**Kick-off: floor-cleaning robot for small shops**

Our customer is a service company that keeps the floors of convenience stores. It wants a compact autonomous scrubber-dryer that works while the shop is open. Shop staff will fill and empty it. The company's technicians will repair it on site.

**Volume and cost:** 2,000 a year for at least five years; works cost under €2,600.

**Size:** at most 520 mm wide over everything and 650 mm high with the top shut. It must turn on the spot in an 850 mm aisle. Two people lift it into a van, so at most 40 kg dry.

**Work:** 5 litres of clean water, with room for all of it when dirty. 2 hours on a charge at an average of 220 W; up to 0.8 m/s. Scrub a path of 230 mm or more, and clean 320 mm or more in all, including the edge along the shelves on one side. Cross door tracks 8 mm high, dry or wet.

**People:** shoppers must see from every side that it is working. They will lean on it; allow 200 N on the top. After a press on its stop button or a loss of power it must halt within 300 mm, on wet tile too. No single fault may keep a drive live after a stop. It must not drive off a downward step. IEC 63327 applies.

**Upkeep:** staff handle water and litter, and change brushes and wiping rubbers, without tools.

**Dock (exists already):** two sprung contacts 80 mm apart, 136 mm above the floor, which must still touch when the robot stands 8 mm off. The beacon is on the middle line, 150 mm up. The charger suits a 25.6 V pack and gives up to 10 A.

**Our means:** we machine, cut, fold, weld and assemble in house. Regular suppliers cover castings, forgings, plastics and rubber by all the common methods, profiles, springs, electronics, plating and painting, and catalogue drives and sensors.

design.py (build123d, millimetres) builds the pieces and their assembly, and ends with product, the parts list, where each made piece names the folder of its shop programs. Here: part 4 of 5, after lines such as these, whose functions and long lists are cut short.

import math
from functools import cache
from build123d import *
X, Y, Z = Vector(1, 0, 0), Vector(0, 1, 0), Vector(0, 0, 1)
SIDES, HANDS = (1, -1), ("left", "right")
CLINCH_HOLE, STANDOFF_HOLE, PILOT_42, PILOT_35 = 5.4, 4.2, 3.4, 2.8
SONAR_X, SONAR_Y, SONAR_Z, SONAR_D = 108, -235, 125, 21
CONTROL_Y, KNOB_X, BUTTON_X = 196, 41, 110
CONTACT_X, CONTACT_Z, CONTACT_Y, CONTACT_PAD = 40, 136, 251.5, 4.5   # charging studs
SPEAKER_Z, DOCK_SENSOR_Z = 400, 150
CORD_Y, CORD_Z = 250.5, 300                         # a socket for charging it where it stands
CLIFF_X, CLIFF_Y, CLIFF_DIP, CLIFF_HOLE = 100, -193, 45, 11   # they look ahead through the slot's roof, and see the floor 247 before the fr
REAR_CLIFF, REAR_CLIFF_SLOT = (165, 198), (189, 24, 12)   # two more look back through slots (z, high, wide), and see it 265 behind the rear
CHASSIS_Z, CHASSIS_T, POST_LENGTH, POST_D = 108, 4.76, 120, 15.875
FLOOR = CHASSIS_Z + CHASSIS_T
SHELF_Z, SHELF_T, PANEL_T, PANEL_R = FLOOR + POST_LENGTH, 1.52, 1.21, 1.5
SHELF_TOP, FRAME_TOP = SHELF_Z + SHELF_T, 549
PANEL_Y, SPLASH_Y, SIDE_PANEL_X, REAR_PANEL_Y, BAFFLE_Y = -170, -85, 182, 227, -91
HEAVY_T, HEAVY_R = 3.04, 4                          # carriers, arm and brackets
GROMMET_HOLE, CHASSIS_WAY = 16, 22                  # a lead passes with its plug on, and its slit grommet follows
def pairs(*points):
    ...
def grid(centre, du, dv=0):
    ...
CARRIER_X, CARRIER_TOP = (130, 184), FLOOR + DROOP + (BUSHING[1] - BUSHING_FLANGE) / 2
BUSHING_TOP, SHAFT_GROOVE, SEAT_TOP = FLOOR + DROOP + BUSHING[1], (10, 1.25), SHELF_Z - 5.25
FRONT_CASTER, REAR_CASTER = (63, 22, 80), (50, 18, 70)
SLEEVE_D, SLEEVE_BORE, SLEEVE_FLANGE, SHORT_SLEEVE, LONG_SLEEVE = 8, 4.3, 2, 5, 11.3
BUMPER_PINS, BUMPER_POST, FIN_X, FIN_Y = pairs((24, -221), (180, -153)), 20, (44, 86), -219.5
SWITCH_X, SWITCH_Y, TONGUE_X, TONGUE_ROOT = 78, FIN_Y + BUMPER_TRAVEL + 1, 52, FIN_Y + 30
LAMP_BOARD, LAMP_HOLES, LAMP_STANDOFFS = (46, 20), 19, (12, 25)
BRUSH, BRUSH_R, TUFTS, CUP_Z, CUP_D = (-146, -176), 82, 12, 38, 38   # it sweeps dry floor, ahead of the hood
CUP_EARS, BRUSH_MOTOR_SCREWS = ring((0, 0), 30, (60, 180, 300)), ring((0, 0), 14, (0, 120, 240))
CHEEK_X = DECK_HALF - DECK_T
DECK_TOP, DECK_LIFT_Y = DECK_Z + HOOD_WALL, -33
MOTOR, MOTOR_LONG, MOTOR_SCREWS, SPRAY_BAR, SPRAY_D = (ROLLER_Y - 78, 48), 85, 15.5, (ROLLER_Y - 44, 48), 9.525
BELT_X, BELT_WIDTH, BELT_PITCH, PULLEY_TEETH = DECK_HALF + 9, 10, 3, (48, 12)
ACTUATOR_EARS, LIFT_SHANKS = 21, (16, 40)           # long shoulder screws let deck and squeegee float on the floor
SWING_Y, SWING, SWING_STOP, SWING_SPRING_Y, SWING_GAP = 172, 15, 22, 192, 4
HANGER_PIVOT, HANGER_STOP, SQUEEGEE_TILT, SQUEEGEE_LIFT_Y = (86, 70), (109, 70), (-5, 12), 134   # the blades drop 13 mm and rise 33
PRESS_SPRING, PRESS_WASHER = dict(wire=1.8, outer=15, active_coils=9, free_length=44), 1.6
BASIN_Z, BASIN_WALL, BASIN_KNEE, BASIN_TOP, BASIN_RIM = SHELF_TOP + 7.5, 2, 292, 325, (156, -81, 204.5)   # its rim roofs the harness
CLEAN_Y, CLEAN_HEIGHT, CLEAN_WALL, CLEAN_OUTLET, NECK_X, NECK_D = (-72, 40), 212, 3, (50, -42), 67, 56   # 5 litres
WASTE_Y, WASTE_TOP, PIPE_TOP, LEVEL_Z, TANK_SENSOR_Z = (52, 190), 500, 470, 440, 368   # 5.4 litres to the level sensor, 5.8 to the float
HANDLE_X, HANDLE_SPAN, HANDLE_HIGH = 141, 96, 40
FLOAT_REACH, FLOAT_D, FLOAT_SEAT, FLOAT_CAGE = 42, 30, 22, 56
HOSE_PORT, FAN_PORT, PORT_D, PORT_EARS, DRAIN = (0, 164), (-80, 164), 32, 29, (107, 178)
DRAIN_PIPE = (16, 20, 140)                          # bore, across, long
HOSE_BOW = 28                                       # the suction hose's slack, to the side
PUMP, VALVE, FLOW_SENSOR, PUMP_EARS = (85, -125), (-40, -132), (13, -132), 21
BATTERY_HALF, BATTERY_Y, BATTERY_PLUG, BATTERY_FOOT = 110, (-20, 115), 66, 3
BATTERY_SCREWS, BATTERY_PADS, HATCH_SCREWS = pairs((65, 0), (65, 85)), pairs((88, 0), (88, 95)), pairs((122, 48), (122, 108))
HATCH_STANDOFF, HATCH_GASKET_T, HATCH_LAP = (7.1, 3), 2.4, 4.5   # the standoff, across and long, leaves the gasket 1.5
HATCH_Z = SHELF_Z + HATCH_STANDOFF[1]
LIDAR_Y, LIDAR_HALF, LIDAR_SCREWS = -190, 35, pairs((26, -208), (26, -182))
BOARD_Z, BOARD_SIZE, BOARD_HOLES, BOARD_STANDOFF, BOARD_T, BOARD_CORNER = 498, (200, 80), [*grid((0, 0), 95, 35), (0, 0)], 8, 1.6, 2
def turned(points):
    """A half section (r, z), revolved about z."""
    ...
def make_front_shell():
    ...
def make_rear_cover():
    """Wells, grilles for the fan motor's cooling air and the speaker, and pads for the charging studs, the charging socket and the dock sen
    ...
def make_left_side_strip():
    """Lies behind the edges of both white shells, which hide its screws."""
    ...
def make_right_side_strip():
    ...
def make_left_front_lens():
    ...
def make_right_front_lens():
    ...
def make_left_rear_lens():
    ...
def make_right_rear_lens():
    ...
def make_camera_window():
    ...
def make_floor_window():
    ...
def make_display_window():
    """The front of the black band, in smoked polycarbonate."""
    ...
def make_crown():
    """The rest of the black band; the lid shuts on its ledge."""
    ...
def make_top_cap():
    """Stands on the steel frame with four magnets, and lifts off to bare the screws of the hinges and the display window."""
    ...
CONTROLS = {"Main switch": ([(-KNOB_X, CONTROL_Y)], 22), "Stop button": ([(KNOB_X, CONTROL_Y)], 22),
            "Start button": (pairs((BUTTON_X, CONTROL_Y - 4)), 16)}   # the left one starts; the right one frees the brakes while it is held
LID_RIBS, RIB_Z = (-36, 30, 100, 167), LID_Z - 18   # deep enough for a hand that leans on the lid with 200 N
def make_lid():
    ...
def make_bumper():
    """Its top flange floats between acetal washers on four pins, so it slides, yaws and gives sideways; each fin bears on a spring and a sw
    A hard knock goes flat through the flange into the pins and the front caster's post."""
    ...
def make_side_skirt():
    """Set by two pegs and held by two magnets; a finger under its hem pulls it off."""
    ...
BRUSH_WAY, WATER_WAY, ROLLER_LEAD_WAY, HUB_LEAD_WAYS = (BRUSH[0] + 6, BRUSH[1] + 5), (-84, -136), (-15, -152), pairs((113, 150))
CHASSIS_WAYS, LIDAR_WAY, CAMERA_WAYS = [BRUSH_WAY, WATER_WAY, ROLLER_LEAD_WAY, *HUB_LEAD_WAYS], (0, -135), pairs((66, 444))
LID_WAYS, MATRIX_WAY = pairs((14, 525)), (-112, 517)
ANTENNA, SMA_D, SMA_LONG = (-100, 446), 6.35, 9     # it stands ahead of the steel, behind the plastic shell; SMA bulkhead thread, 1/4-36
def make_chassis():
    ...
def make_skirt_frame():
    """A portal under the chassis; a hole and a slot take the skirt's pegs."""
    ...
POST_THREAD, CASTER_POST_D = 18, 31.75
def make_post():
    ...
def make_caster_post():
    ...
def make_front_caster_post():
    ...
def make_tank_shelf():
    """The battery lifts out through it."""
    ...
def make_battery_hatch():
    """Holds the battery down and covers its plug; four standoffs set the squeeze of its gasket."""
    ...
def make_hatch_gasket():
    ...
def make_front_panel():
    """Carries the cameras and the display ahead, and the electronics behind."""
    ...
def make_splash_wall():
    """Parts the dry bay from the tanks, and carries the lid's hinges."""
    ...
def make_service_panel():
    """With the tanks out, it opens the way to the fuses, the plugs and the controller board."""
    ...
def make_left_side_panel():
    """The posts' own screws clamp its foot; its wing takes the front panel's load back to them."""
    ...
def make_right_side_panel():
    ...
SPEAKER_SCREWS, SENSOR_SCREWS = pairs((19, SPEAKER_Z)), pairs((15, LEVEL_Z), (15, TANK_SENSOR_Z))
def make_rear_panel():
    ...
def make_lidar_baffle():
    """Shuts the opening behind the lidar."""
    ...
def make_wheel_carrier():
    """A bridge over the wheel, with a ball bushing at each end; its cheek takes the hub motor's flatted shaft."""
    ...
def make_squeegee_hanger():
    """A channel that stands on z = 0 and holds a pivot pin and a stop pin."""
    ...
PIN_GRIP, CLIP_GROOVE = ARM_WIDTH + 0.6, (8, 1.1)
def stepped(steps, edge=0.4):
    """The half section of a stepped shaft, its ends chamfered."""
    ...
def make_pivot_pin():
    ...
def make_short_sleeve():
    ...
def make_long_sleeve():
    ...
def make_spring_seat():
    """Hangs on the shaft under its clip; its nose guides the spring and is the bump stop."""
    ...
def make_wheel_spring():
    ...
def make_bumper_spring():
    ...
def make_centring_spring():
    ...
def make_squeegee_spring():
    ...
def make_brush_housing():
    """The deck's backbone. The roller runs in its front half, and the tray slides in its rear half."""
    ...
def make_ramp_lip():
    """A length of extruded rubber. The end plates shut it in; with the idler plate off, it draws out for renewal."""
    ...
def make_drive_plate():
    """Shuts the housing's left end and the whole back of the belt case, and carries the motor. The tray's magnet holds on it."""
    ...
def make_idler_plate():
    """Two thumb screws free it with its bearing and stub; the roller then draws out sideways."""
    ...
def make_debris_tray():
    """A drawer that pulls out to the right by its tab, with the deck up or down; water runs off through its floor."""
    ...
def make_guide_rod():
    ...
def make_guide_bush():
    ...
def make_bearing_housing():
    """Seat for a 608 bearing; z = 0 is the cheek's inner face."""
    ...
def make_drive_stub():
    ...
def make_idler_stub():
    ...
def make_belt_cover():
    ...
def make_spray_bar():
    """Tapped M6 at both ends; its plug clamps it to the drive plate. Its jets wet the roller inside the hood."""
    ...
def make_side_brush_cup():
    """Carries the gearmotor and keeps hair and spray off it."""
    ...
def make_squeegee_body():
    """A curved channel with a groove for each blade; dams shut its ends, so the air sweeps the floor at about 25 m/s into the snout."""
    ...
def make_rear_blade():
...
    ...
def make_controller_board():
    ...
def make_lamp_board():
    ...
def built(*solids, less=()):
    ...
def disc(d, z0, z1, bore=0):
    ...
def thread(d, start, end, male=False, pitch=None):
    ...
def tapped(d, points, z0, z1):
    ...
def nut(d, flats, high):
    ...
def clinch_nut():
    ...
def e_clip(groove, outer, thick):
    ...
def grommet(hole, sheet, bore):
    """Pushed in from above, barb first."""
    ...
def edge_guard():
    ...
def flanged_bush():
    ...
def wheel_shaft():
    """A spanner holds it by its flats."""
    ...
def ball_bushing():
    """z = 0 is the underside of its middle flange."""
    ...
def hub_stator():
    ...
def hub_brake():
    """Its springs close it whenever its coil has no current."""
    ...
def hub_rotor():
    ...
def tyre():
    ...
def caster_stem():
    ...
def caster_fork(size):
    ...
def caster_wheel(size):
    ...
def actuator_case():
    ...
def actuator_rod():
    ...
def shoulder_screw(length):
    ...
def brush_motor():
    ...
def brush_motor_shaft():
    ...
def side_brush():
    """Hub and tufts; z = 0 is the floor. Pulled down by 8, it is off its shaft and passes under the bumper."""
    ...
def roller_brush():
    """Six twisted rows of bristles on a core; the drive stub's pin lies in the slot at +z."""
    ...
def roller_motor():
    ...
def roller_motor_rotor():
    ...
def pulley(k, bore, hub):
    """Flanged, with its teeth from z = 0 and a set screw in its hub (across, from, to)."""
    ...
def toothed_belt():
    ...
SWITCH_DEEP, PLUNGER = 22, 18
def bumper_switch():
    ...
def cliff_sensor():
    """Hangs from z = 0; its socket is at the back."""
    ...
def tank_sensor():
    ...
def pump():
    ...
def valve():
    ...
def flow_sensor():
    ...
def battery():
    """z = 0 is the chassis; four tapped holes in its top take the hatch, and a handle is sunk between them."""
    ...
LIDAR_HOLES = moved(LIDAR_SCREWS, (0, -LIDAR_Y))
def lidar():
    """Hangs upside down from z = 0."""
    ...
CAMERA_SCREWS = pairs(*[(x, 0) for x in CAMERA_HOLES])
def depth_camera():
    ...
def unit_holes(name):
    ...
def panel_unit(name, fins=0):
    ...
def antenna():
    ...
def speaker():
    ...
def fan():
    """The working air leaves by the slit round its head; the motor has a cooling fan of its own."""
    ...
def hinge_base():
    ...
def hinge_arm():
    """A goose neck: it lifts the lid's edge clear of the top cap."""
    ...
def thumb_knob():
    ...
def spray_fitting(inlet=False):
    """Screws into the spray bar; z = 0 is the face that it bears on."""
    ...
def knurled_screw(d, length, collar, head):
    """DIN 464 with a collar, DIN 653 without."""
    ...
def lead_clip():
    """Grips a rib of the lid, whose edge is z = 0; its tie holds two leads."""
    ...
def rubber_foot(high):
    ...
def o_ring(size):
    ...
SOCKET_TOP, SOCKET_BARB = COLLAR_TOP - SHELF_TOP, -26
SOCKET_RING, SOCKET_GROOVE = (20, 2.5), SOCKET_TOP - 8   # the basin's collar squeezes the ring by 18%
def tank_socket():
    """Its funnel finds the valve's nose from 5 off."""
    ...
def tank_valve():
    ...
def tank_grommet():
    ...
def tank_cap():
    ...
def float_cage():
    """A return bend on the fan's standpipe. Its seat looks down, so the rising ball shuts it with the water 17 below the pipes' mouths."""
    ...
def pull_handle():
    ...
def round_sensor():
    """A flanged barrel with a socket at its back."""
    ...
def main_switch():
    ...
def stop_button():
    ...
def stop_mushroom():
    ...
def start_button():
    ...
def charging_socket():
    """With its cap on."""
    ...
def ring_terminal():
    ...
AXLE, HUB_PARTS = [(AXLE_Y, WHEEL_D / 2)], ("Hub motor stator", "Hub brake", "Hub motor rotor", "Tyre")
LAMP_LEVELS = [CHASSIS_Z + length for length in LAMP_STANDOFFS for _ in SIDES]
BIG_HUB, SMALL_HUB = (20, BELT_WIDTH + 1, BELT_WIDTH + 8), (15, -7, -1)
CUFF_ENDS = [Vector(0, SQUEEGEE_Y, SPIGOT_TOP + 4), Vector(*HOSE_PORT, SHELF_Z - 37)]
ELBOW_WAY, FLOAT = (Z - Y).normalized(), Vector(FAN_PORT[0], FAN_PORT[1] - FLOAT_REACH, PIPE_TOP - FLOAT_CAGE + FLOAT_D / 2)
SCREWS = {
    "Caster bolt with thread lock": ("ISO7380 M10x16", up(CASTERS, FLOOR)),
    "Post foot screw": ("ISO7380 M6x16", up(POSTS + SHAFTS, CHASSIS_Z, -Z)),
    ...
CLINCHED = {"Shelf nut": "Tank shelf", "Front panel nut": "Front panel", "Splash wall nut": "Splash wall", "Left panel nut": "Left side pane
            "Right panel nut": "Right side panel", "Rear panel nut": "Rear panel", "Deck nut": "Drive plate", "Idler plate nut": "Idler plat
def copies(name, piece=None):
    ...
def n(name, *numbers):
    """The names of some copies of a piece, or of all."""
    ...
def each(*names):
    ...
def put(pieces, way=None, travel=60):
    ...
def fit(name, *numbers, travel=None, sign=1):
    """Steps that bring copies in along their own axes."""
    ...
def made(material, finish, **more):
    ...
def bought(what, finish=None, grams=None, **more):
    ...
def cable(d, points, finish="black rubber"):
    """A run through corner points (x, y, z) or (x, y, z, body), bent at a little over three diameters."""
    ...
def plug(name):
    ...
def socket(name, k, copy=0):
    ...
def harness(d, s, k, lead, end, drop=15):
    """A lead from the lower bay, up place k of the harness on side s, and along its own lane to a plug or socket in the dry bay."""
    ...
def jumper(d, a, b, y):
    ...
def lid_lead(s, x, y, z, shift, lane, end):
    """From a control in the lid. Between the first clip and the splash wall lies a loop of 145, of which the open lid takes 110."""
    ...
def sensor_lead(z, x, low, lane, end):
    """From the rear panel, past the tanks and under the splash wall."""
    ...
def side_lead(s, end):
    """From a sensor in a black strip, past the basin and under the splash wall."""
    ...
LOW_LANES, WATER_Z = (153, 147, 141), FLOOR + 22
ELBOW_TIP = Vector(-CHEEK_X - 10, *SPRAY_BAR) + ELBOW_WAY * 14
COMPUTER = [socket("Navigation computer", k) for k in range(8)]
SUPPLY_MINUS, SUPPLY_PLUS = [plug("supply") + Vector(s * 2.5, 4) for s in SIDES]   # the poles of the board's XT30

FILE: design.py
# Rails: 25.6 V from the pack (30 A fuse) feeds, through two contactors in series, the wheel driver (2 x 8 A peak) and the controller board's tool rail
#   (15 A), and through a 5 A fuse the converter and the board's logic; 12 V 5 A from the converter feeds the computer, which powers lidar, cameras, matrix
#   and speaker and has the antenna; the board makes its own 5 V and 3.3 V. The charging studs and the charging socket each go to a charging port of
#   the pack, whose diode leaves them dead when not in use.
# Battery gauge: the pack counts its charge and tells it over CAN; a fourth core of that lead brings the studs' voltage to the board, which also
#   measures the pack's. The robot goes home at 20% and shuts down at 8%, so that the brakes can still be freed.
# Wheel driver: both hub motors with their Hall sensors and encoders; its brake terminal passes the board's brake output (2 x 0.35 A) into their cables.
# Controller board: roller motor (4 A) and fan (6 A), each with its own driver; side brush, pump and valve, each behind a resettable fuse; lamps, the two
#   lift actuators, bumper switches, cliff, ultrasonic, side, dock, flow, level and tank sensors, start button; CAN joins board, pack, driver and computer.
# Stop: the button's two closed contacts have two cores each; one lies in the plus and one in the minus of both contactors' coils and the brakes' coils, so
#   either cuts every drive and the brakes close. The controller drives one contactor and a supervisor the other, and the brakes need both. Each of the two
#   reads both stop contacts, both contactors' mirror contacts, the tool rail, the bumper's closed switches and the cliff sensors, and watches the other.
#   The supervisor also reads the ultrasonic sensors and, over CAN, the wheels' speed, and closes the brakes if the robot nears anything too fast.
#   The contactors close on a precharged rail. The main switch feeds that circuit, the board's logic and the converter's remote input.
# Pushing it: while the release button is held, the brakes are fed from ahead of the main switch and the stop button, and the contactors stay open.
CABLES = [
    *[harness(3, s, 0, [(s * CLIFF_X, CLIFF_Y + 17, SHELF_Z - 12), (s * CLIFF_X, -160, SHELF_Z - 12), (s * 134, -120, SHELF_Z - 12)], plug(f"{hand} cliff"))
      for s, hand in zip(SIDES, HANDS)],
    *[harness(3, s, 1, [(s * 152, -178, LAMP_LEVELS[0] + 8), (s * 152, -178, LOW_LANES[0])], plug(f"{hand} front lamp"), 0) for s, hand in zip(SIDES, HANDS)],
    *[harness(3, s, 2, [(s * SWITCH_X, SWITCH_Y + SWITCH_DEEP, FLOOR + 6), (s * SWITCH_X, -164, FLOOR + 6), (s * 118, -156, 125), (s * 134, -140, LOW_LANES[1])],
              plug(f"{hand} bumper")) for s, hand in zip(SIDES, HANDS)],
    # The ultrasonic sensors come off with the front shell: a loop of 140 lets a hand reach their plugs.
    *[harness(3, s, 3, [(s * SONAR_X, SONAR_Y + 22, SONAR_Z), (s * SONAR_X, -197, SONAR_Z),
                        *[(s * x, y, LOW_LANES[1]) for x, y in ((SONAR_X, -188), (44, -188), (44, -164), (146, -158))]], plug(f"{hand} sonar"))
      for s, hand in zip(SIDES, HANDS)],
    harness(3, 1, 4, [(PUMP[0] + 40, PUMP[1], FLOOR + 16), (PUMP[0] + 53, PUMP[1], FLOOR + 16)], plug("pump")),
    harness(3, -1, 4, [(VALVE[0] - 10, VALVE[1], FLOOR + 33), (-80, VALVE[1], FLOOR + 33), (-134, VALVE[1], LOW_LANES[2])], plug("valve")),
    harness(3, 1, 4.5, [(*FLOW_SENSOR, FLOOR + 28), (*FLOW_SENSOR, LOW_LANES[0]), (140, -110, LOW_LANES[0])], plug("flow"), 11),
    harness(4.5, 1, 5, [(CHEEK_X - MOTOR_LONG, MOTOR[0] + 12, MOTOR[1] + 12, "deck"), (18, MOTOR[0] + 12, MOTOR[1] + 12, "deck"), (*ROLLER_LEAD_WAY, 80),
                        (*ROLLER_LEAD_WAY, 149), (-12, -105, 149), (45, -98, 149), (90, -98, 131), (146, -101, 131)], plug("roller"), 20),
    harness(3, -1, 5, [(*BRUSH_WAY, CUP_Z + 63), (*BRUSH_WAY, LOW_LANES[2]), (-146, -140, LOW_LANES[2])], plug("side brush")),
    *[harness(6, s, 6, [(s * (CARRIER_X[0] + HEAVY_T - 16), *AXLE[0], f"{hand} carrier"), (s * 88, *AXLE[0], f"{hand} carrier"), (*way, 82), (*way, 136),
                        (s * 120, 112, 136), (s * 120, 64, 136), (s * 128, 10, 176)], socket("Wheel driver", k), 0)
      for k, (s, hand, way) in enumerate(zip(SIDES, HANDS, HUB_LEAD_WAYS))],
    harness(7, 1, 7, [(BATTERY_PLUG, BATTERY_Y[1] + 10, FLOOR + 82), (BATTERY_PLUG, 160, FLOOR + 82), (128, 160, FLOOR + 82), (128, 10, FLOOR + 82)],
            socket("Fuse holder", 0), 0),
    harness(4.5, -1, 7, [(FAN_PORT[0], FAN_PORT[1] - 25, 166), (FAN_PORT[0], 123, 166), (-120, 123, 166), (-120, 85, 195), (-128, 10, 195)], plug("fan"), 26),
    harness(3, 1, 8, [(11.8, SQUEEGEE_LIFT_Y, 210), (128, SQUEEGEE_LIFT_Y, 210), (128, 10, 210)], plug("squeegee lift"), 19),
    harness(3, -1, 8, [(-11.8, DECK_LIFT_Y, 210), (-60, DECK_LIFT_Y, 210), (-105, -38, 210)], plug("deck lift"), -15),
    harness(3, -1, 8.5, [(0, CONTACT_Y - 22, DOCK_SENSOR_Z), (0, 216, DOCK_SENSOR_Z), (-60, 222, 160), (-138, 216, 160), (-150, 178, 205), (-140, 110, 222),
                         (-140, 10, 222)], plug("dock")),
    *[harness(3, s, 9, [(s * 164, 199, LAMP_LEVELS[2] + 8), (s * 164, 199, 160), (s * 144, 189, 218), (s * 130, 110, 218), (s * 130, 10, 218)],
              plug(f"{hand} rear lamp"), 0) for s, hand in zip(SIDES, HANDS)],
    # The rear cliff sensors plug into the rear lamp boards, whose leads take their signals on to the controller board.
    *[cable(3, [(x, y - 17, SHELF_Z - 12), (x, 168, SHELF_Z - 12), (x, 168, 195), (s * 170, 193, 170), (s * 170, 193, LAMP_LEVELS[2] + 8)])
      for s, (x, y) in zip(SIDES, pairs(REAR_CLIFF))],
    *[cable(4, [(s * CONTACT_X, CONTACT_Y - CONTACT_PAD - 4, CONTACT_Z + 22), (s * CONTACT_X, CONTACT_Y - CONTACT_PAD - 5, 172),
                (54 + 4 * s, 222, 185 + 5 * s), (BATTERY_PLUG + 9 * s, 160, FLOOR + 74), (BATTERY_PLUG + 9 * s, BATTERY_Y[1] + 10, FLOOR + 74)],
            colour)
      for s, colour in zip(SIDES, ("red rubber", "black rubber"))],
    cable(5, [(0, CORD_Y - 16, CORD_Z - 7), (0, CORD_Y - 16, 280), (0, 240, 250), (0, 240, 214), (BATTERY_PLUG - 9, 190, FLOOR + 91),
              (BATTERY_PLUG - 9, BATTERY_Y[1] + 10, FLOOR + 91)]),
    harness(3, 1, 8.5, [(BATTERY_PLUG + 9, BATTERY_Y[1] + 10, FLOOR + 91), (BATTERY_PLUG + 9, 148, FLOOR + 91), (140, 148, FLOOR + 91), (140, 10, FLOOR + 91)],
            plug("pack"), 0),
    *[side_lead(s, plug(f"{hand} side")) for s, hand in zip(SIDES, HANDS)],
    sensor_lead(LEVEL_Z, -162, 286, -128, plug("level")),
    sensor_lead(TANK_SENSOR_Z, -168, 280, -142, plug("tank")),
    jumper(5, socket("Fuse holder", 1), socket("Contactor", 0), -108),
    jumper(5, socket("Contactor", 1), socket("Contactor", 3, 1), -108),
    jumper(5, socket("Contactor", 1, 1), socket("Wheel driver", 2), -108),
    jumper(5, socket("Contactor", 0, 1), SUPPLY_PLUS, -104.5),
    jumper(4, socket("Fuse holder", 2), socket("Converter", 0), -112),
    jumper(3, socket("Fuse holder", 3), plug("logic"), -124),
    *[jumper(3, socket("Contactor", 2, k), plug(f"{which} contactor"), -95) for k, which in enumerate(("first", "second"))],
    jumper(4, socket("Converter", 1), COMPUTER[0], -113),
    jumper(3, socket("Converter", 2), plug("converter"), -124),
    jumper(3, socket("Wheel driver", 4), plug("brakes"), -119),
    jumper(3, COMPUTER[6], plug("computer CAN"), -116),
    jumper(3, socket("Wheel driver", 3), plug("driver CAN"), -121),
    cable(4, [(0, LIDAR_Y + LIDAR_HALF, 216), (*LIDAR_WAY, 216), (*LIDAR_WAY, 243), (-14, -112, 262), (COMPUTER[5].X, -112, COMPUTER[5].Z),
              tuple(COMPUTER[5])]),
    *[cable(3.5, [(s * 45, y, z), (x, y, z), (x, y, way), (x, lane, way), (end.X, lane, 425), (end.X, lane, end.Z), tuple(end)])
      for s, (x, way), y, z, lane, end in zip(SIDES, CAMERA_WAYS, (-194, -192), (406, 416), (-100, -106), (COMPUTER[4], COMPUTER[2]))],
    cable(3.5, [(MATRIX_WAY[0], PANEL_Y, MATRIX_WAY[1]), (MATRIX_WAY[0], -134, MATRIX_WAY[1]), (COMPUTER[1].X, -134, 440), (COMPUTER[1].X, -105, 420),
                (COMPUTER[1].X, -105, COMPUTER[1].Z), tuple(COMPUTER[1])]),
    cable(1.8, [(ANTENNA[0], PANEL_Y + SMA_LONG, ANTENNA[1]), (ANTENNA[0], -152, ANTENNA[1]), (-130, -152, ANTENNA[1]), (-130, -152, COMPUTER[7].Z),
                (-130, -116, COMPUTER[7].Z), (COMPUTER[7].X, -116, COMPUTER[7].Z), tuple(COMPUTER[7])]),
    cable(3, [(0, REAR_PANEL_Y, SPEAKER_Z), (0, 212, SPEAKER_Z), (166, 212, SPEAKER_Z), (166, 212, 286), (166, -138, 286), (124, -138, 368),
              (100, -93, 360), (COMPUTER[3].X, -93, COMPUTER[3].Z), tuple(COMPUTER[3])]),
    lid_lead(1, KNOB_X, CONTROL_Y - 10, 535, -1.7, -119, plug("stop")),
    lid_lead(-1, KNOB_X, CONTROL_Y - 10, 535, -1.7, -116, plug("main switch")),
    *[lid_lead(s, BUTTON_X, CONTROL_Y - 11, RIB_Z - 3, 1.7, -117 - 7 * s, plug(name)) for s, name in zip(SIDES, ("start", "release"))],
    cable(6, [(*CLEAN_OUTLET, SHELF_TOP + SOCKET_BARB), (*CLEAN_OUTLET, 150), (22, -80, WATER_Z), (22, PUMP[1] + 7, WATER_Z),
              (PUMP[0] - 38, PUMP[1] + 7, WATER_Z)], "clear"),
    cable(6, [(PUMP[0] - 38, PUMP[1] - 7, WATER_Z), (FLOW_SENSOR[0] + 20, FLOW_SENSOR[1], WATER_Z)], "clear"),
    cable(6, [(FLOW_SENSOR[0] - 20, FLOW_SENSOR[1], WATER_Z), (VALVE[0] + 20, VALVE[1], WATER_Z)], "clear"),
    cable(6, [(VALVE[0] - 20, VALVE[1], WATER_Z), (*WATER_WAY, WATER_Z), (*WATER_WAY, 82), (*(ELBOW_TIP + ELBOW_WAY * 20), "deck"), (*ELBOW_TIP, "deck")],
          "clear"),
    # Stretch hose, 25 bore, polyurethane on a wire helix; it bows to the left. It is 160 long unstretched, of which the squeegee takes 154 when it
    # drops right down; as the squeegee rises, its folds close to 120, in bends of 60 radius or more.
    {"d": 29, "finish": "dark grey rubber", "through": [["squeegee", list(CUFF_ENDS[0]), [0.2, 0, 1]],
                                                        ["frame", list((CUFF_ENDS[0] + CUFF_ENDS[1]) / 2 + X * HOSE_BOW), [0, -0.75, 0.65]],
                                                        ["frame", list(CUFF_ENDS[1]), [-0.2, 0, 1]]]},
    # The contactors switch the plus alone, in single cores of 4 mm2; wheel driver and tool rail return to the fuse holder's minus stud in the same wire.
    jumper(5, socket("Fuse holder", 4) - Z * 2.5, socket("Wheel driver", 5), -103),
    jumper(5, socket("Fuse holder", 4) + Z * 2.5, SUPPLY_MINUS, -102),
]


if __name__ == "__main__":
    assembly = Compound(children=[
        *copies("Front shell", make_front_shell()),  # Front shell
        *copies("Rear cover", make_rear_cover()),  # Rear cover
        *copies("Left side strip", make_left_side_strip()),  # Left side strip
        *copies("Right side strip", make_right_side_strip()),  # Right side strip
        *copies("Display window", make_display_window()),  # Display window
        *copies("Crown", make_crown()),  # Crown
        *copies("Top cap", make_top_cap()),  # Top cap
        *copies("Lid", make_lid()),  # Lid
        *copies("Bumper", make_bumper()),  # Bumper
        *copies("Side skirt", make_side_skirt()),  # Side skirt
        *copies("Left front lens", make_left_front_lens()),  # Left front lens
        *copies("Right front lens", make_right_front_lens()),  # Right front lens
        *copies("Left rear lens", make_left_rear_lens()),  # Left rear lens
        *copies("Right rear lens", make_right_rear_lens()),  # Right rear lens
        *copies("Camera window", make_camera_window()),  # Camera window
        *copies("Floor window", make_floor_window()),  # Floor window
        *copies("Chassis", make_chassis()),  # Chassis
        *copies("Skirt frame", make_skirt_frame()),  # Skirt frame
        *copies("Post", make_post()),  # Post
        *copies("Tank shelf", make_tank_shelf()),  # Tank shelf
        *copies("Front panel", make_front_panel()),  # Front panel
        *copies("Splash wall", make_splash_wall()),  # Splash wall
        *copies("Service panel", make_service_panel()),  # Service panel
        *copies("Battery hatch", make_battery_hatch()),  # Battery hatch
        *copies("Hatch gasket", make_hatch_gasket()),  # Hatch gasket
        *copies("Left side panel", make_left_side_panel()),  # Left side panel
        *copies("Right side panel", make_right_side_panel()),  # Right side panel
        *copies("Rear panel", make_rear_panel()),  # Rear panel
        *copies("Lidar baffle", make_lidar_baffle()),  # Lidar baffle
        *copies("Caster post", make_caster_post()),  # Caster post
        *copies("Front caster post", make_front_caster_post()),  # Front caster post
        *copies("Wheel carrier", make_wheel_carrier()),  # Wheel carrier
        *copies("Pivot pin", make_pivot_pin()),  # Pivot pin
        *copies("Spring seat", make_spring_seat()),  # Spring seat
        *copies("Wheel spring", make_wheel_spring()),  # Wheel spring
        *copies("Bumper spring", make_bumper_spring()),  # Bumper spring
        *copies("Short sleeve", make_short_sleeve()),  # Short sleeve
        *copies("Long sleeve", make_long_sleeve()),  # Long sleeve
        *copies("Drive plate", make_drive_plate()),  # Drive plate
        *copies("Idler plate", make_idler_plate()),  # Idler plate
        *copies("Brush housing", make_brush_housing()),  # Brush housing
        *copies("Ramp lip", make_ramp_lip()),  # Ramp lip
        *copies("Debris tray", make_debris_tray()),  # Debris tray
        *copies("Guide rod", make_guide_rod()),  # Guide rod
        *copies("Guide bush", make_guide_bush()),  # Guide bush
        *copies("Bearing housing", make_bearing_housing()),  # Bearing housing
        *copies("Drive stub", make_drive_stub()),  # Drive stub
        *copies("Idler stub", make_idler_stub()),  # Idler stub
        *copies("Belt cover", make_belt_cover()),  # Belt cover
        *copies("Spray bar", make_spray_bar()),  # Spray bar
        *copies("Side brush cup", make_side_brush_cup()),  # Side brush cup
        *copies("Squeegee hanger", make_squeegee_hanger()),  # Squeegee hanger
        *copies("Squeegee arm", make_squeegee_arm()),  # Squeegee arm
        *copies("Swing plate", make_swing_plate()),  # Swing plate
        *copies("Centring spring", make_centring_spring()),  # Centring spring
        *copies("Squeegee spring", make_squeegee_spring()),  # Squeegee spring
        *copies("Squeegee body", make_squeegee_body()),  # Squeegee body
        *copies("Front blade", make_front_blade()),  # Front blade
        *copies("Rear blade", make_rear_blade()),  # Rear blade
        *copies("Guide roller", make_guide_roller()),  # Guide roller
        *copies("Support wheel", make_support_wheel()),  # Support wheel
        *copies("Tank basin", make_tank_basin()),  # Tank basin
        *copies("Clean tank", make_clean_tank()),  # Clean tank
        *copies("Waste tank", make_waste_tank()),  # Waste tank
        *copies("Waste tank lid", make_waste_tank_lid()),  # Waste tank lid
        *copies("Tank gasket", make_tank_gasket()),  # Tank gasket
        *copies("Port seal", make_port_seal()),  # Port seal
        *copies("Fan cushion", make_fan_cushion()),  # Fan cushion
        *copies("Hose port", make_hose_port()),  # Hose port
        *copies("Fan case", make_fan_case()),  # Fan case
        *copies("Fan sleeve", make_fan_sleeve()),  # Fan sleeve
        *copies("Exhaust diffuser", make_exhaust_diffuser()),  # Exhaust diffuser
        *copies("Charging stud", make_charging_stud()),  # Charging stud
        *copies("Controller board", make_controller_board()),  # Controller board
        *copies("Lamp board", make_lamp_board()),  # Lamp board
        *copies("Hub motor stator", hub_stator()),  # Hub motor stator
        *copies("Hub brake", hub_brake()),  # Hub brake
        *copies("Hub motor rotor", hub_rotor()),  # Hub motor rotor
        *copies("Tyre", tyre()),  # Tyre
        *copies("Axle nut with thread lock", nut(12, 18, 10.8)),  # Axle nut with thread lock
        *copies("Wheel shaft", wheel_shaft()),  # Wheel shaft
        *copies("Ball bushing", ball_bushing()),  # Ball bushing
        *copies("Seat clip", e_clip(SHAFT_GROOVE[0], 20, 1.2)),  # Seat clip
        *copies("Caster stem", caster_stem()),  # Caster stem
        *copies("Caster fork", caster_fork(REAR_CASTER)),  # Caster fork
        *copies("Caster wheel", caster_wheel(REAR_CASTER)),  # Caster wheel
        *copies("Front caster stem", caster_stem()),  # Front caster stem
        *copies("Front caster fork", caster_fork(FRONT_CASTER)),  # Front caster fork
        *copies("Front caster wheel", caster_wheel(FRONT_CASTER)),  # Front caster wheel
        *copies("Chassis grommet", grommet(CHASSIS_WAY, CHASSIS_T, 8)),  # Chassis grommet
        *copies("Grommet", grommet(GROMMET_HOLE, SHELF_T, 11)),  # Grommet
        *copies("Edge guard", edge_guard()),  # Edge guard
        *copies("Pivot bush", flanged_bush()),  # Pivot bush
        *copies("Pin clip", e_clip(CLIP_GROOVE[0], 16, 1)),  # Pin clip
        *copies("Guide clip", e_clip(CLIP_GROOVE[0], 16, 1)),  # Guide clip
        *copies("Lift actuator", actuator_case()),  # Lift actuator
        *copies("Lift rod", actuator_rod()),  # Lift rod
        *copies("Deck lift screw", shoulder_screw(LIFT_SHANKS[0])),  # Deck lift screw
        *copies("Squeegee lift screw", shoulder_screw(LIFT_SHANKS[1])),  # Squeegee lift screw
        *copies("Brush gearmotor", brush_motor()),  # Brush gearmotor
        *copies("Brush shaft", brush_motor_shaft()),  # Brush shaft
        *copies("Side brush", side_brush()),  # Side brush
        *copies("Roller brush", roller_brush()),  # Roller brush
        *copies("Roller motor", roller_motor()),  # Roller motor
        *copies("Roller motor rotor", roller_motor_rotor()),  # Roller motor rotor
        *copies("Roller pulley", pulley(0, 8, BIG_HUB)),  # Roller pulley
        *copies("Motor pulley", pulley(1, 5.02, SMALL_HUB)),  # Motor pulley
        *copies("Belt", toothed_belt()),  # Belt
        *copies("Bearing outer ring", built(disc(22, 0, 7, 12.6))),  # Bearing outer ring
        *copies("Bearing inner ring", built(disc(12.5, 0, 7, 8))),  # Bearing inner ring
        *copies("Dog pin", built(turned(stepped([(3, 20)], 0.3)))),  # Dog pin
        *copies("Jam nut", nut(4, 7, 3.2)),  # Jam nut
        *copies("Support nut", nut(4, 7, 5)),  # Support nut
        *copies("Support washer", built(disc(9, 0, 0.8, 4.3))),  # Support washer
        *copies("Spring washer", built(disc(16, 0, PRESS_WASHER, 8.4))),  # Spring washer
        *copies("Idler screw", knurled_screw(4, 10, 6, 3.5)),  # Idler screw
        *copies("Side brush magnet", built(disc(10, 0, 3))),  # Side brush magnet
        *copies("Hose cuff", built(disc(31, 0, 20, 23.8))),  # Hose cuff
        *copies("Lead clip", lead_clip()),  # Lead clip
        *copies("Cap magnet", built(disc(6, 0, 3))),  # Cap magnet
        *copies("Skirt magnet", built(disc(6, 0, 3))),  # Skirt magnet
        *copies("Port ring", o_ring(PORT_RING)),  # Port ring
        *copies("Socket ring", o_ring(SOCKET_RING)),  # Socket ring
        *copies("Spray plug", spray_fitting()),  # Spray plug
        *copies("Spray elbow", spray_fitting(inlet=True)),  # Spray elbow
        *copies("Tray magnet", built(disc(10, 0, 3))),  # Tray magnet
        *copies("Knob insert", built(disc(6, -8, 0, 5))),  # Knob insert
        *copies("Squeegee knob", thumb_knob()),  # Squeegee knob
        *copies("Thrust spacer", built(disc(20, 0, SWING_GAP, SLEEVE_D + 0.3))),  # Thrust spacer
        *copies("Bumper spacer", built(disc(16, 0, BUMPER_POST, SLEEVE_BORE))),  # Bumper spacer
        *copies("Pump", pump()),  # Pump
        *copies("Valve", valve()),  # Valve
        *copies("Flow sensor", flow_sensor()),  # Flow sensor
        *copies("Suction fan", fan()),  # Suction fan
        *copies("Tank pad", rubber_foot(BASIN_Z - SHELF_TOP)),  # Tank pad
        *copies("Hatch pad", rubber_foot(4.5)),  # Hatch pad
        *copies("Battery pad", rubber_foot(BATTERY_FOOT)),  # Battery pad
        *copies("Tank socket", tank_socket()),  # Tank socket
        *copies("Drain pipe", built(disc(DRAIN_PIPE[1], 0, DRAIN_PIPE[2], DRAIN_PIPE[0]))),  # Drain pipe
        *copies("Tank valve", tank_valve()),  # Tank valve
        *copies("Tank grommet", tank_grommet()),  # Tank grommet
        *copies("Tank cap", tank_cap()),  # Tank cap
        *copies("Float cage", float_cage()),  # Float cage
        *copies("Float ball", built(Solid.make_sphere(FLOAT_D / 2))),  # Float ball
        *copies("Tank handle", pull_handle()),  # Tank handle
        *copies("Battery", battery()),  # Battery
        *copies("Navigation computer", panel_unit("Navigation computer", 11)),  # Navigation computer
        *copies("Wheel driver", panel_unit("Wheel driver")),  # Wheel driver
        *copies("Converter", panel_unit("Converter")),  # Converter
        *copies("Contactor", panel_unit("Contactor")),  # Contactor
        *copies("Fuse holder", panel_unit("Fuse holder")),  # Fuse holder
        *copies("LED matrix", panel_unit("LED matrix")),  # LED matrix
        *copies("Lidar", lidar()),  # Lidar
        *copies("Depth camera", depth_camera()),  # Depth camera
        *copies("Antenna", antenna()),  # Antenna
        *copies("Antenna nut", nut(SMA_D, 8, 2)),  # Antenna nut
        *copies("Speaker", speaker()),  # Speaker
        *copies("Ultrasonic sensor", round_sensor()),  # Ultrasonic sensor
        *copies("Dock sensor", round_sensor()),  # Dock sensor
        *copies("Side sensor", round_sensor()),  # Side sensor
        *copies("Cliff sensor", cliff_sensor()),  # Cliff sensor
        *copies("Level sensor", tank_sensor()),  # Level sensor
        *copies("Tank sensor", tank_sensor()),  # Tank sensor
        *copies("Bumper switch", bumper_switch()),  # Bumper switch
        *copies("Switch plunger", built(disc(4, 0, PLUNGER))),  # Switch plunger
        *copies("Main switch", main_switch()),  # Main switch
        *copies("Stop button", stop_button()),  # Stop button
        *copies("Stop mushroom", stop_mushroom()),  # Stop mushroom
        *copies("Start button", start_button()),  # Start button
        *copies("Charging socket", charging_socket()),  # Charging socket
        *copies("Large panel nut", nut(22, 26, 4)),  # Large panel nut
        *copies("Small panel nut", nut(16, 19, 3)),  # Small panel nut
        *copies("Hinge base", hinge_base()),  # Hinge base
        *copies("Hinge arm", hinge_arm()),  # Hinge arm
        *copies("Ring terminal", ring_terminal()),  # Ring terminal
        *copies("Stud back nut", nut(6, 10, 3)),  # Stud back nut
        *copies("Stud nut", nut(6, 10, 5.2)),  # Stud nut
        *copies("Lamp standoff", built(disc(STANDOFF_HOLE, 0, LAMP_STANDOFFS[0], 3))),  # Lamp standoff
        *copies("Rear lamp standoff", built(disc(STANDOFF_HOLE, 0, LAMP_STANDOFFS[1], 3))),  # Rear lamp standoff
        *copies("Board standoff", built(disc(STANDOFF_HOLE, 0, BOARD_STANDOFF, 3))),  # Board standoff
        *copies("Hatch standoff", built(disc(HATCH_STANDOFF[0], 0, HATCH_STANDOFF[1], 4))),  # Hatch standoff
        *copies("Shelf nut", clinch_nut()),  # Shelf nut
        *copies("Front panel nut", clinch_nut()),  # Front panel nut
        *copies("Splash wall nut", clinch_nut()),  # Splash wall nut
        *copies("Left panel nut", clinch_nut()),  # Left panel nut
        *copies("Right panel nut", clinch_nut()),  # Right panel nut
        *copies("Rear panel nut", clinch_nut()),  # Rear panel nut
        *copies("Deck nut", clinch_nut()),  # Deck nut
        *copies("Idler plate nut", clinch_nut()),  # Idler plate nut
        *copies("Caster bolt with thread lock"),  # Caster bolt with thread lock
        *copies("Post foot screw"),  # Post foot screw
        *copies("Post head screw"),  # Post head screw
        *copies("Bracket screw with thread lock"),  # Bracket screw with thread lock
        *copies("Bushing screw with thread lock"),  # Bushing screw with thread lock
        *copies("Battery screw"),  # Battery screw
        *copies("Hatch screw"),  # Hatch screw
        *copies("Service panel screw"),  # Service panel screw
        *copies("Guide bush screw"),  # Guide bush screw
        *copies("Actuator screw"),  # Actuator screw
        *copies("Pump screw"),  # Pump screw
        *copies("Cup screw"),  # Cup screw
        *copies("Switch screw"),  # Switch screw
        *copies("Lamp screw"),  # Lamp screw
        *copies("Bumper screw"),  # Bumper screw
        *copies("Guide rod screw with thread lock"),  # Guide rod screw with thread lock
        *copies("Housing screw"),  # Housing screw
        *copies("Left gauge screw"),  # Left gauge screw
        *copies("Right gauge screw with thread lock"),  # Right gauge screw with thread lock
        *copies("Diffuser screw"),  # Diffuser screw
        *copies("Bearing screw"),  # Bearing screw
        *copies("Belt cover screw"),  # Belt cover screw
        *copies("Roller motor screw with thread lock"),  # Roller motor screw with thread lock

        *copies("Pulley set screw with thread lock"),  # Pulley set screw with thread lock
        *copies("Gearmotor screw"),  # Gearmotor screw
        *copies("Swing stop screw"),  # Swing stop screw
        *copies("Sleeve screw"),  # Sleeve screw
        *copies("Support screw"),  # Support screw
        *copies("Guide roller screw"),  # Guide roller screw
        *copies("Fan screw"),  # Fan screw
        *copies("Baffle screw"),  # Baffle screw
        *copies("Front panel screw"),  # Front panel screw
        *copies("Bay panel screw"),  # Bay panel screw
        *copies("Wing screw"),  # Wing screw
        *copies("Handle screw with thread lock"),  # Handle screw with thread lock
        *copies("Cliff sensor screw"),  # Cliff sensor screw
        *copies("Tank sensor screw"),  # Tank sensor screw
        *copies("Splash wall screw"),  # Splash wall screw
        *copies("Lidar screw"),  # Lidar screw
        *copies("Camera screw"),  # Camera screw
        *copies("Unit screw"),  # Unit screw
        *copies("Speaker screw"),  # Speaker screw
        *copies("Board screw"),  # Board screw
        *copies("Shell screw"),  # Shell screw
        *copies("Strip screw"),  # Strip screw
        *copies("Rear cover screw"),  # Rear cover screw
        *copies("Crown screw"),  # Crown screw
        *copies("Hinge screw"),  # Hinge screw
        *copies("Lid screw"),  # Lid screw
    ])

    WHITE, BLACK, GREY, DARK, BLUE = "#f1f0ec plastic", "#16171a plastic", "#6d7178 plastic", "dark grey plastic", "#39c4ff plastic"
    GALVANISED, STAINLESS, FREE_STAINLESS = "galvanised steel DX51D", "stainless steel 304", "stainless steel 303"
    ALUMINIUM, ACETAL = "aluminium 6061-T6", "acetal (POM)"
    MADE = {
        **dict.fromkeys(["Front shell", "Rear cover"], made("PC-ABS", WHITE)),
        **dict.fromkeys(["Left side strip", "Right side strip", "Crown"], made("PC-ABS", BLACK)),
        **dict.fromkeys(["Top cap", "Lid"], made("PC-ABS", GREY)),
        "Display window": made("PC", "#0b0b12 plastic"),
        **dict.fromkeys(["Bumper", "Side skirt"], made("ABS", BLACK)),
        **dict.fromkeys(["Left front lens", "Right front lens", "Left rear lens", "Right rear lens"], made("PC", BLUE)),
        **dict.fromkeys(["Camera window", "Floor window"], made("acrylic", "#0b0b12 plastic")),
        **dict.fromkeys(["Chassis", "Post", "Caster post", "Front caster post"], made(ALUMINIUM, "aluminium")),
        **dict.fromkeys(["Tank shelf", "Front panel", "Splash wall", "Service panel", "Battery hatch", "Left side panel", "Right side panel",
                         "Rear panel"], made(GALVANISED, "zinc steel")),
        "Lidar baffle": made(GALVANISED, "black paint"),
        **dict.fromkeys(["Wheel carrier", "Skirt frame"], made("structural steel S355", "zinc steel")),
        **dict.fromkeys(["Squeegee hanger", "Squeegee arm", "Swing plate", "Pivot pin", "Spray bar", "Wheel spring", "Bumper spring",
                         "Centring spring", "Squeegee spring"], made(STAINLESS, "stainless steel")),
        **dict.fromkeys(["Drive plate", "Idler plate"], made("stainless steel 430", "stainless steel")),
        "Brush housing": made("aluminium 6063-T6", "aluminium"),
        **dict.fromkeys(["Short sleeve", "Long sleeve", "Guide rod", "Drive stub", "Idler stub"], made(FREE_STAINLESS, "stainless steel")),
        **dict.fromkeys(["Spring seat", "Guide bush", "Hose port"], made(ACETAL, BLACK)),
        **dict.fromkeys(["Guide roller", "Support wheel"], made(ACETAL, "light grey plastic")),
        "Squeegee body": made("PA6-GF30", "#23283a plastic"),
        "Bearing housing": made("PBT-GF30", BLACK),
        "Side brush cup": made("PP-GF30", BLACK),
        "Debris tray": made("ABS", DARK),
        **dict.fromkeys(["Belt cover", "Fan case", "Exhaust diffuser", "Tank basin"], made("PP", DARK)),
        **dict.fromkeys(["Waste tank", "Waste tank lid"], made("PP-GF30", DARK)),  # bears the 13 kPa of a blocked hose
        "Clean tank": made("HDPE", "#cfe3f2 plastic"),
        **dict.fromkeys(["Front blade", "Rear blade", "Ramp lip"], made("rubber NR", "#3a3330 rubber")),
        **dict.fromkeys(["Tank gasket", "Hatch gasket", "Fan cushion"], made("foam", "black foam")),
        **dict.fromkeys(["Port seal", "Fan sleeve"], made("rubber EPDM", "black rubber")),
        "Charging stud": made("brass C360", "nickel"),
        **dict.fromkeys(["Controller board", "Lamp board"], made("FR4", "green")),
    }
    HUB = "5.5 inch brushless hub servo motor 24 V 100 W 4 N m, spring-applied brake 6 N m 8 W, 1024-line encoder, polyurethane tyre"
    CASTER, HINGE = "swivel caster 50 mm, M10 stem with locking patch, ball race, 200 N", "concealed goose-neck torque hinge 0.8 N m"
    BIG_CASTER = "swivel caster 63 mm, M10 stem with locking patch, ball race, 400 N"
    LIFT = "linear actuator 24 V 100 N 10 mm/s, 30 mm stroke, self-locking lead screw, Hall encoder and limit switches"
    GEARMOTOR, BLDC = "planetary gear motor 36 mm 24 V 10 W 30:1, suppressed", "brushless motor 42 mm 24 V 80 W 0.19 N m with Hall sensors and built-in driver"
    SWITCH, STOP = "sealed plunger switch, closed contact that opens at 1.5 of 8 mm travel", "emergency stop button 22 mm, two closed contacts"
    SHUT_OFF = "float shut-off valve with return bend and filter for a 27 mm pipe"
    barrel = lambda d: [thread(d, (0, 0, 0), (0, 0, -12), male=True, pitch=1)]
    on_unit = lambda name: tapped(3, unit_holes(name), 0, 6)
    BOUGHT = {
        "Hub motor stator": bought(HUB, "steel", 1150, threads=[thread(12, (0, 0, -HEAVY_T), (0, 0, -16), male=True, pitch=1.25)]),
        "Hub brake": bought(HUB, "steel", 350),
        "Hub motor rotor": bought(HUB, "black paint", 800),
        "Tyre": bought(HUB, "dark grey rubber", 260, material="rubber"),
        "Axle nut with thread lock": bought("ISO4032 M12x1.25", "stainless steel"),
        "Wheel shaft": bought("hardened linear shaft 12 g6 x 120, chrome plated, tapped M6 at both ends, with clip groove and flats", "chrome", 97,
                              threads=tapped(6, [(0, 0)], 0, POST_THREAD) + tapped(6, [(0, 0)], POST_LENGTH, POST_LENGTH - POST_THREAD)),
        "Ball bushing": bought("sealed linear ball bushing LMHC12, nickel plated", "nickel", 100),
        "Seat clip": bought("DIN6799 10", "stainless steel"),
        "Caster stem": bought(CASTER, "zinc steel", 60, threads=[thread(10, (0, 0, 0), (0, 0, 14), male=True)]),
        "Caster fork": bought(CASTER, "zinc steel", 70),
        "Caster wheel": bought(CASTER, "grey plastic", 35),
        "Front caster stem": bought(BIG_CASTER, "zinc steel", 60, threads=[thread(10, (0, 0, 0), (0, 0, 14), male=True)]),
        "Front caster fork": bought(BIG_CASTER, "zinc steel", 95),
        "Front caster wheel": bought(BIG_CASTER, "grey plastic", 60),
        "Pivot bush": bought("flanged plain bush 10 x 12 x 4, polymer", "beige plastic", 0.5, material=ACETAL),
        **dict.fromkeys(["Pin clip", "Guide clip"], bought("DIN6799 8", "stainless steel")),
        "Lift actuator": bought(LIFT, "aluminium", 150),
        "Lift rod": bought(LIFT, "stainless steel", 35, threads=tapped(6, [(0, 0)], 0, 13)),
        **{name: bought(f"shoulder screw ISO 7379 8 x {length}, M6, stainless", "stainless steel",
                        threads=[thread(6, (0, 0, length + 2), (0, 0, length + 11), male=True)])
           for name, length in zip(("Deck lift screw", "Squeegee lift screw"), LIFT_SHANKS)},
        "Brush gearmotor": bought(GEARMOTOR, "steel", 250, threads=tapped(3, BRUSH_MOTOR_SCREWS, 0, 6)),
        "Brush shaft": bought(GEARMOTOR, "steel", 10),
        "Side brush": bought("side brush 165 mm, twelve nylon tufts, brass-lined 6 mm D bore 8 deep", BLACK, 40, material="PA6"),
        "Roller brush": bought("cylindrical scrubbing brush 70 x 260, nylon on a PP core", "#2f5fa8 plastic", 330, material="PP"),
        "Roller motor": bought(BLDC, "black paint", 520, threads=tapped(3, grid((0, 0), MOTOR_SCREWS, MOTOR_SCREWS), 0, -6)),
        "Roller motor rotor": bought(BLDC, "steel", 160),
        **{name: bought(f"timing pulley HTD 3M, {teeth} teeth", "aluminium", grams, material=ALUMINIUM,
                        threads=[thread(3, (bore / 2, 0, (hub[1] + hub[2]) / 2), (hub[0] / 2, 0, (hub[1] + hub[2]) / 2))])
           for name, teeth, grams, bore, hub in zip(("Roller pulley", "Motor pulley"), PULLEY_TEETH, (52, 6), (8, 5), (BIG_HUB, SMALL_HUB))},
        "Belt": bought("toothed belt HTD 252-3M-9, 3 mm pitch", "black rubber", 6, material="rubber"),
        **dict.fromkeys(["Bearing outer ring", "Bearing inner ring"], bought("BEARING 608", "stainless steel")),  # sealed on both sides
        "Dog pin": bought("ISO2338 3x20", "stainless steel"),
        "Jam nut": bought("ISO4032 M4", "stainless steel"),
        "Support nut": bought("ISO10511 M4", "stainless steel"),
        "Support washer": bought("ISO7089 M4", "stainless steel"),
        "Spring washer": bought("ISO7089 M8", "stainless steel"),
        **{name: bought(f"{what}, M6 with sealant", "stainless steel", grams, threads=[thread(6, (0, 0, 0), (0, 0, -6), male=True)])
           for name, what, grams in (("Spray plug", "hexagon screw plug", 6), ("Spray elbow", "barbed elbow for 6 x 4 tube", 15))},
        **{name: bought(f"knurled screw {standard} M{d}x{length} with locking patch", "stainless steel",
                        threads=[thread(d, (0, 0, 0), (0, 0, -length), male=True)])
           for name, standard, d, length in (("Idler screw", "DIN 464", 4, 10),)},
        "Hose cuff": bought("push-on cuff for a 25 mm hose", "dark grey rubber", 7, material="TPE"),
        **{name: bought("ORING {}x{}".format(*size), material="rubber EPDM") for name, size in (("Port ring", PORT_RING), ("Socket ring", SOCKET_RING))},
        "Lead clip": bought("edge clip with cable tie", BLACK, 1, material="PA6"),
        **dict.fromkeys(["Cap magnet", "Skirt magnet"], bought("MAGNET 6x3")),
        **dict.fromkeys(["Tray magnet", "Side brush magnet"], bought("MAGNET 10x3")),
        "Knob insert": bought("INSERT M5x8"),
        "Squeegee knob": bought("star knob 22 mm with M5x10 stud", "yellow plastic", 8, threads=[thread(5, (0, 0, 0), (0, 0, -10), male=True)]),
        "Thrust spacer": bought("acetal spacer 8.3 x 20 x 4", "white plastic", 1.5, material=ACETAL),
        "Bumper spacer": bought("aluminium spacer 4.3 x 16 x 20", "aluminium", 10, material=ALUMINIUM),
        "Flow sensor": bought("flow sensor 5 V, 30 to 500 ml/min", "white plastic", 20),
        "Pump": bought("diaphragm pump 24 V 5 W, 50 to 200 ml/min", BLACK, 130),
        "Valve": bought("solenoid valve 24 V 3 W, normally closed", "white plastic", 70),
        "Suction fan": bought("brushless bypass suction fan 24 V 150 W with built-in driver", "aluminium", 420),
        "Tank pad": bought("FOOT 12x7.5"),
        "Hatch pad": bought("FOOT 12x4.5"),
        "Battery pad": bought(f"FOOT 12x{BATTERY_FOOT}"),
        "Tank socket": bought("bulkhead tank socket M16 with funnel, O-ring, opening pin, outer ring groove and 6 mm hose barb", "white plastic", 15,
                              material=ACETAL, threads=barrel(16)),
        "Drain pipe": bought("straight rubber hose {} x {}, {} long".format(*DRAIN_PIPE), "black rubber", 19, material="rubber EPDM"),
        "Tank valve": bought("self-closing tank valve with strainer", "white plastic", 7, material=ACETAL),
        "Tank grommet": bought("top-hat tank grommet for a 16 mm hole", "black rubber", 1, material="rubber EPDM"),
        "Tank cap": bought(f"vented push-on cap {NECK_D} mm", "blue rubber", 16, material="TPE"),
        "Float cage": bought(SHUT_OFF, "white plastic", 35, material="PP"),
        "Float ball": bought(SHUT_OFF, "red plastic", 4, material="PP"),
        "Tank handle": bought(f"pull handle 10 x {HANDLE_SPAN} x {HANDLE_HIGH}, anodised aluminium, M4", "aluminium", 31, material=ALUMINIUM,
                              threads=tapped(4, grid((0, 0), 0, HANDLE_SPAN / 2), 0, 10)),
        "Battery": bought("LiFePO4 battery 25.6 V 20 Ah with protection board, charge counter on CAN, thermistor, 40 A fuse and two diode-blocked charging ports",
                          "#2b4f8f plastic", 4800, threads=tapped(5, BATTERY_SCREWS, HATCH_Z - FLOOR, HATCH_Z - FLOOR - 10)),
        "Navigation computer": bought("fanless navigation computer 12 V 15 W with inertial sensor, Wi-Fi and CAN", "black paint", 480,
                                      threads=on_unit("Navigation computer")),
        "Wheel driver": bought("dual hub servo driver 24 V 2 x 15 A, CAN, with brake terminal", "black paint", 400, threads=on_unit("Wheel driver")),
        "Converter": bought("DC converter 24 V to 12 V 5 A with remote on input", "aluminium", 160, threads=on_unit("Converter")),
        "Contactor": bought("DC contactor 24 V 40 A with a force-guided mirror contact", BLACK, 90, threads=on_unit("Contactor")),
        "Fuse holder": bought("blade fuse holder with 30 A and 5 A fuses and distribution studs", BLACK, 45, threads=on_unit("Fuse holder")),
        "LED matrix": bought("LED matrix display 64 x 16 dots, 4 mm pitch, 5 V 5 W", BLACK, 130, threads=on_unit("LED matrix")),
        "Lidar": bought("2D lidar scanner 25 m, 5 V 3 W", "#14201a plastic", 190, threads=tapped(3, LIDAR_HOLES, 0, -6)),
        "Depth camera": bought("stereo depth camera USB 5 V 2 W", "black paint", 75, threads=tapped(3, CAMERA_SCREWS, 0, 6)),
        "Antenna": bought("stub antenna 2.4 and 5 GHz with SMA bulkhead connector", BLACK, 6,
                          threads=[thread(SMA_D, (0, 0, 0), (0, 0, -SMA_LONG), male=True, pitch=0.7)]),
        "Antenna nut": bought("SMA panel nut 1/4-36", "nickel", 0.4, threads=[thread(SMA_D, (0, 0, 0), (0, 0, 2), pitch=0.7)]),
        "Speaker": bought("boxed speaker 4 ohm 3 W", BLACK, 35, threads=tapped(3, grid((0, 0), SPEAKER_SCREWS[0][0]), 0, 6)),
        "Ultrasonic sensor": bought("waterproof ultrasonic sensor 21 mm, 5 V", "#f8f8f5 plastic", 14, material="ABS"),
        "Dock sensor": bought("infrared dock receiver with rear range sensor 21 mm, 5 V", BLACK, 14, material="ABS"),
        "Side sensor": bought("infrared range sensor 21 mm, 5 V", BLACK, 14, material="ABS"),
        "Cliff sensor": bought("time-of-flight cliff sensor 5 V, 1 m, 100 Hz, in a 45 degree housing", BLACK, 14, threads=tapped(3, grid((0, 4), 7), 0, -6)),
        **{name: bought(what, BLACK, 25, threads=tapped(3, grid((0, 0), SENSOR_SCREWS[0][0]), 0, 6))
           for name, what in (("Level sensor", "capacitive level sensor 5 V, 20 mm range"), ("Tank sensor", "reflective presence sensor 5 V, 20 mm range"))},
        "Bumper switch": bought(SWITCH, BLACK, 8),
        "Switch plunger": bought(SWITCH, "red plastic", 0.3),
        "Main switch": bought("rotary main switch 22 mm with knob", "#83868c plastic", 40, threads=barrel(22)),
        "Stop button": bought(STOP, "#e8d530 plastic", 35, threads=barrel(22)),
        "Stop mushroom": bought(STOP, "#b8202a plastic", 6),
        "Start button": bought("flush push button 16 mm", "stainless steel", 14, threads=barrel(16)),
        "Charging socket": bought("sealed charging socket 16 mm, two poles 10 A, with cap", BLACK, 12, threads=barrel(16)),
        "Large panel nut": bought("panel nut M22x1", BLACK, 2, threads=[thread(22, (0, 0, 0), (0, 0, 4), pitch=1)]),
        "Small panel nut": bought("panel nut M16x1", "nickel", 3, threads=[thread(16, (0, 0, 0), (0, 0, 3), pitch=1)]),
        "Hinge base": bought(HINGE, "zinc steel", 16),
        "Hinge arm": bought(HINGE, "zinc steel", 19),
        "Ring terminal": bought("ring terminal M6", "tin", 2, material="copper"),
        "Stud back nut": bought("ISO4035 M6", "stainless steel"),
        "Stud nut": bought("ISO4032 M6", "stainless steel"),
        "Chassis grommet": bought("slit strain-relief membrane grommet for a 22 mm hole in 4.8 mm plate", "black rubber", 4, material="rubber"),
        "Grommet": bought("grommet for a 16 mm hole in 1.5 mm sheet", "black rubber", 1, material="rubber"),
        "Edge guard": bought("oblong grommet 26 x 52 for 1.5 mm sheet", "black rubber", 3, material="rubber"),
        **{name: bought(f"STANDOFF M3x{length}") for name, length in zip(("Lamp standoff", "Rear lamp standoff"), LAMP_STANDOFFS)},
        "Board standoff": bought("STANDOFF M3x8"),
        "Hatch standoff": bought(f"STANDOFF M4x{HATCH_STANDOFF[1]}"),
        **dict.fromkeys(CLINCHED, bought("CLINCH M4", "stainless steel")),
        **dict.fromkeys(["Deck nut", "Idler plate nut"], bought("CLINCH M4", "stainless steel", material="stainless steel 17-4PH")),  # hardened, for stainless sheet
        **{name: bought(size, "stainless steel") for name, (size, _) in SCREWS.items()},
    }
    SWIVELS = {"front caster": ("Front caster", 1), "left caster": ("Caster", 1), "right caster": ("Caster", 2)}
    PRESSED = CLINCHED | {"Lamp standoff": "Chassis", "Rear lamp standoff": "Chassis", "Board standoff": "Front panel", "Knob insert": "Squeegee body",
                          "Front blade": "Squeegee body", "Rear blade": "Squeegee body", "Dog pin": "Drive stub", "Hatch standoff": "Tank shelf", "Drain pipe": "Tank basin",
                          "Tank cap": "Clean tank", "Tank valve": "Tank grommet", "Float cage": "Waste tank", "Tank gasket": "Waste tank lid",
                          "Fan sleeve": "Fan case", "Suction fan": "Fan sleeve"}
    PADS = {"Tank pad": "Tank shelf", "Hatch pad": "Battery hatch", "Battery pad": "Chassis", "Port seal": "Tank shelf", "Hatch gasket": "Battery hatch"}
    LENSES = {"Front shell-1": each("Left front lens", "Right front lens"), "Rear cover-1": each("Left rear lens", "Right rear lens")}
    unit = lambda k, *names: [f"{name}-{k}" for name in names]
    roller_end = lambda k, stub, more=(): [*put(n("Bearing housing", k)), *put(unit(k, "Bearing outer ring", "Bearing inner ring"), -X * SIDES[k - 1],
            12), *put(n(stub), -X * SIDES[k - 1], 45), *more]
    clinched = lambda nuts: [*put(n(CLINCHED[nuts])), *fit(nuts)]
    gauge_wheel = lambda k, screw: [*fit("Support wheel", k + 2, travel=14), *fit("Long sleeve", k + 9, travel=16, sign=-1), *fit(screw)]
    bushing_screws = lambda k: (2 * k - 1, 2 * k, 2 * k + 3, 2 * k + 4)

    product = {
        "name": "Store floor-cleaning robot (mobile scrubber-dryer)",
        "yearly": 2000,
        "pieces": {**{name: {"folder": name.lower().replace(" ", "_"), **words} for name, words in MADE.items()}, **BOUGHT},
        "bodies": {
            "frame": ["Chassis-1"],
            **{f"{hand} carrier": [*unit(k, "Wheel carrier", "Hub motor stator", "Hub brake", "Axle nut with thread lock"), *n("Ball bushing", k, k + 2),
                                   *n("Bushing screw with thread lock", *bushing_screws(k))] for k, hand in enumerate(HANDS, 1)},
            **{f"{hand} wheel": unit(k, "Hub motor rotor", "Tyre") for k, hand in enumerate(HANDS, 1)},
            **{f"{name} {part}": n(f"{kind} {part}", k) for part in ("fork", "wheel") for name, (kind, k) in SWIVELS.items()},
            "side brush": each("Brush shaft", "Side brush", "Side brush magnet"),
            "deck": each("Brush housing", "Ramp lip", "Drive plate", "Idler plate", "Idler plate nut", "Housing screw", "Debris tray", "Tray magnet", "Guide rod",
                         "Guide rod screw with thread lock", "Guide clip", "Bearing housing", "Bearing outer ring", "Bearing screw",
                         "Idler screw", "Deck nut", "Roller motor", "Roller motor screw with thread lock", "Belt", "Belt cover", "Belt cover screw",
                         "Spray bar", "Spray plug", "Spray elbow", "Left gauge screw", "Right gauge screw with thread lock") + n("Long sleeve", 10, 11),
            **{f"{hand} gauge wheel": n("Support wheel", k) for k, hand in enumerate(HANDS, 3)},
            "roller": [*each("Roller brush", "Drive stub", "Idler stub", "Dog pin", "Bearing inner ring", "Roller pulley"),
                       "Pulley set screw with thread lock-1"],
            "roller motor rotor": [*each("Roller motor rotor", "Motor pulley"), "Pulley set screw with thread lock-2"],
            "deck lift rod": ["Lift rod-1", "Deck lift screw-1"],
            "squeegee lift rod": ["Lift rod-2", "Squeegee lift screw-1", "Spring washer-1"],
            "squeegee arm": each("Squeegee arm", "Pivot bush"),
            "squeegee": ["Hose cuff-1", *n("Thrust spacer", 1, 2), *n("Long sleeve", 1, 2, 3, 4, 5),
                         *each("Swing plate", "Short sleeve", "Swing stop screw", "Jam nut", "Sleeve screw", "Support screw", "Support washer",
                               "Support nut", "Squeegee body", "Front blade", "Rear blade", "Knob insert", "Squeegee knob", "Guide roller screw")],
            **{f"{hand} guide roller": n("Guide roller", k) for k, hand in enumerate(HANDS, 1)},
            **{f"{hand} support wheel": n("Support wheel", k) for k, hand in enumerate(HANDS, 1)},
            "bumper": n("Bumper"),
            "float": n("Float ball"),
            **{f"{hand} switch plunger": n("Switch plunger", k) for k, hand in enumerate(HANDS, 1)},
            "lid": each("Lid", "Hinge arm", "Lid screw", *CONTROLS, "Stop mushroom", "Large panel nut", "Lead clip") + n("Small panel nut", 1, 2),
        },
        "joins": [
            *[[copy, f"{holder}-1", "press"] for name, holder in PRESSED.items() for copy in n(name)],
            ["Tank grommet-1", "Clean tank-1", "snap"],
            *[[cuff, spigot, "press"] for cuff, spigot in zip(n("Hose cuff"), each("Squeegee body", "Hose port"))],
            *[[clip, "Lid-1", "clamp"] for clip in n("Lead clip")],
            ["Tray magnet-1", "Debris tray-1", "glue"],
            *[[bush, "Squeegee arm-1", "press"] for bush in n("Pivot bush")],
            *[[*unit(k, "Bearing outer ring", "Bearing housing"), "press"] for k in (1, 2)],
            *[[race, stub, "press"] for race, stub in zip(n("Bearing inner ring"), each("Drive stub", "Idler stub"))],
            *[[lens, shell, "glue"] for shell, lenses in LENSES.items() for lens in lenses],
            *[[copy, "Front shell-1", "glue"] for copy in each("Camera window", "Floor window", "Ultrasonic sensor")],
            ["Dock sensor-1", "Rear cover-1", "glue"],
            *[[sensor, strip, "glue"] for sensor, strip in zip(n("Side sensor"), each("Left side strip", "Right side strip"))],
            *[[magnet, f"{name}-{k}", how] for k in (1, 2) for magnet in n("Skirt magnet", 2 * k - 1, 2 * k)
              for name, how in (("Side skirt", "glue"), ("Skirt frame", "magnet"))],
            *[[magnet, "Top cap-1", "glue"] for magnet in n("Cap magnet")],
            *[[magnet, steel, "magnet"] for magnet, steel in zip(n("Cap magnet"), n("Front panel", 1, 1) + n("Splash wall", 1, 1))],
            *[[pad, f"{holder}-1", "glue"] for name, holder in PADS.items() for pad in n(name)],  # self-adhesive
            ["Tray magnet-1", "Drive plate-1", "magnet"],
            ["Side brush magnet-1", "Side brush-1", "glue"],
            ["Side brush magnet-1", "Brush shaft-1", "magnet"],
            *[["Tank basin-1", pad, "rests"] for pad in each("Tank pad", "Hatch pad", "Port seal")],
            *[[tank, "Tank basin-1", "rests"] for tank in each("Clean tank", "Waste tank")],
            ["Waste tank lid-1", "Waste tank-1", "snap"],
        ],
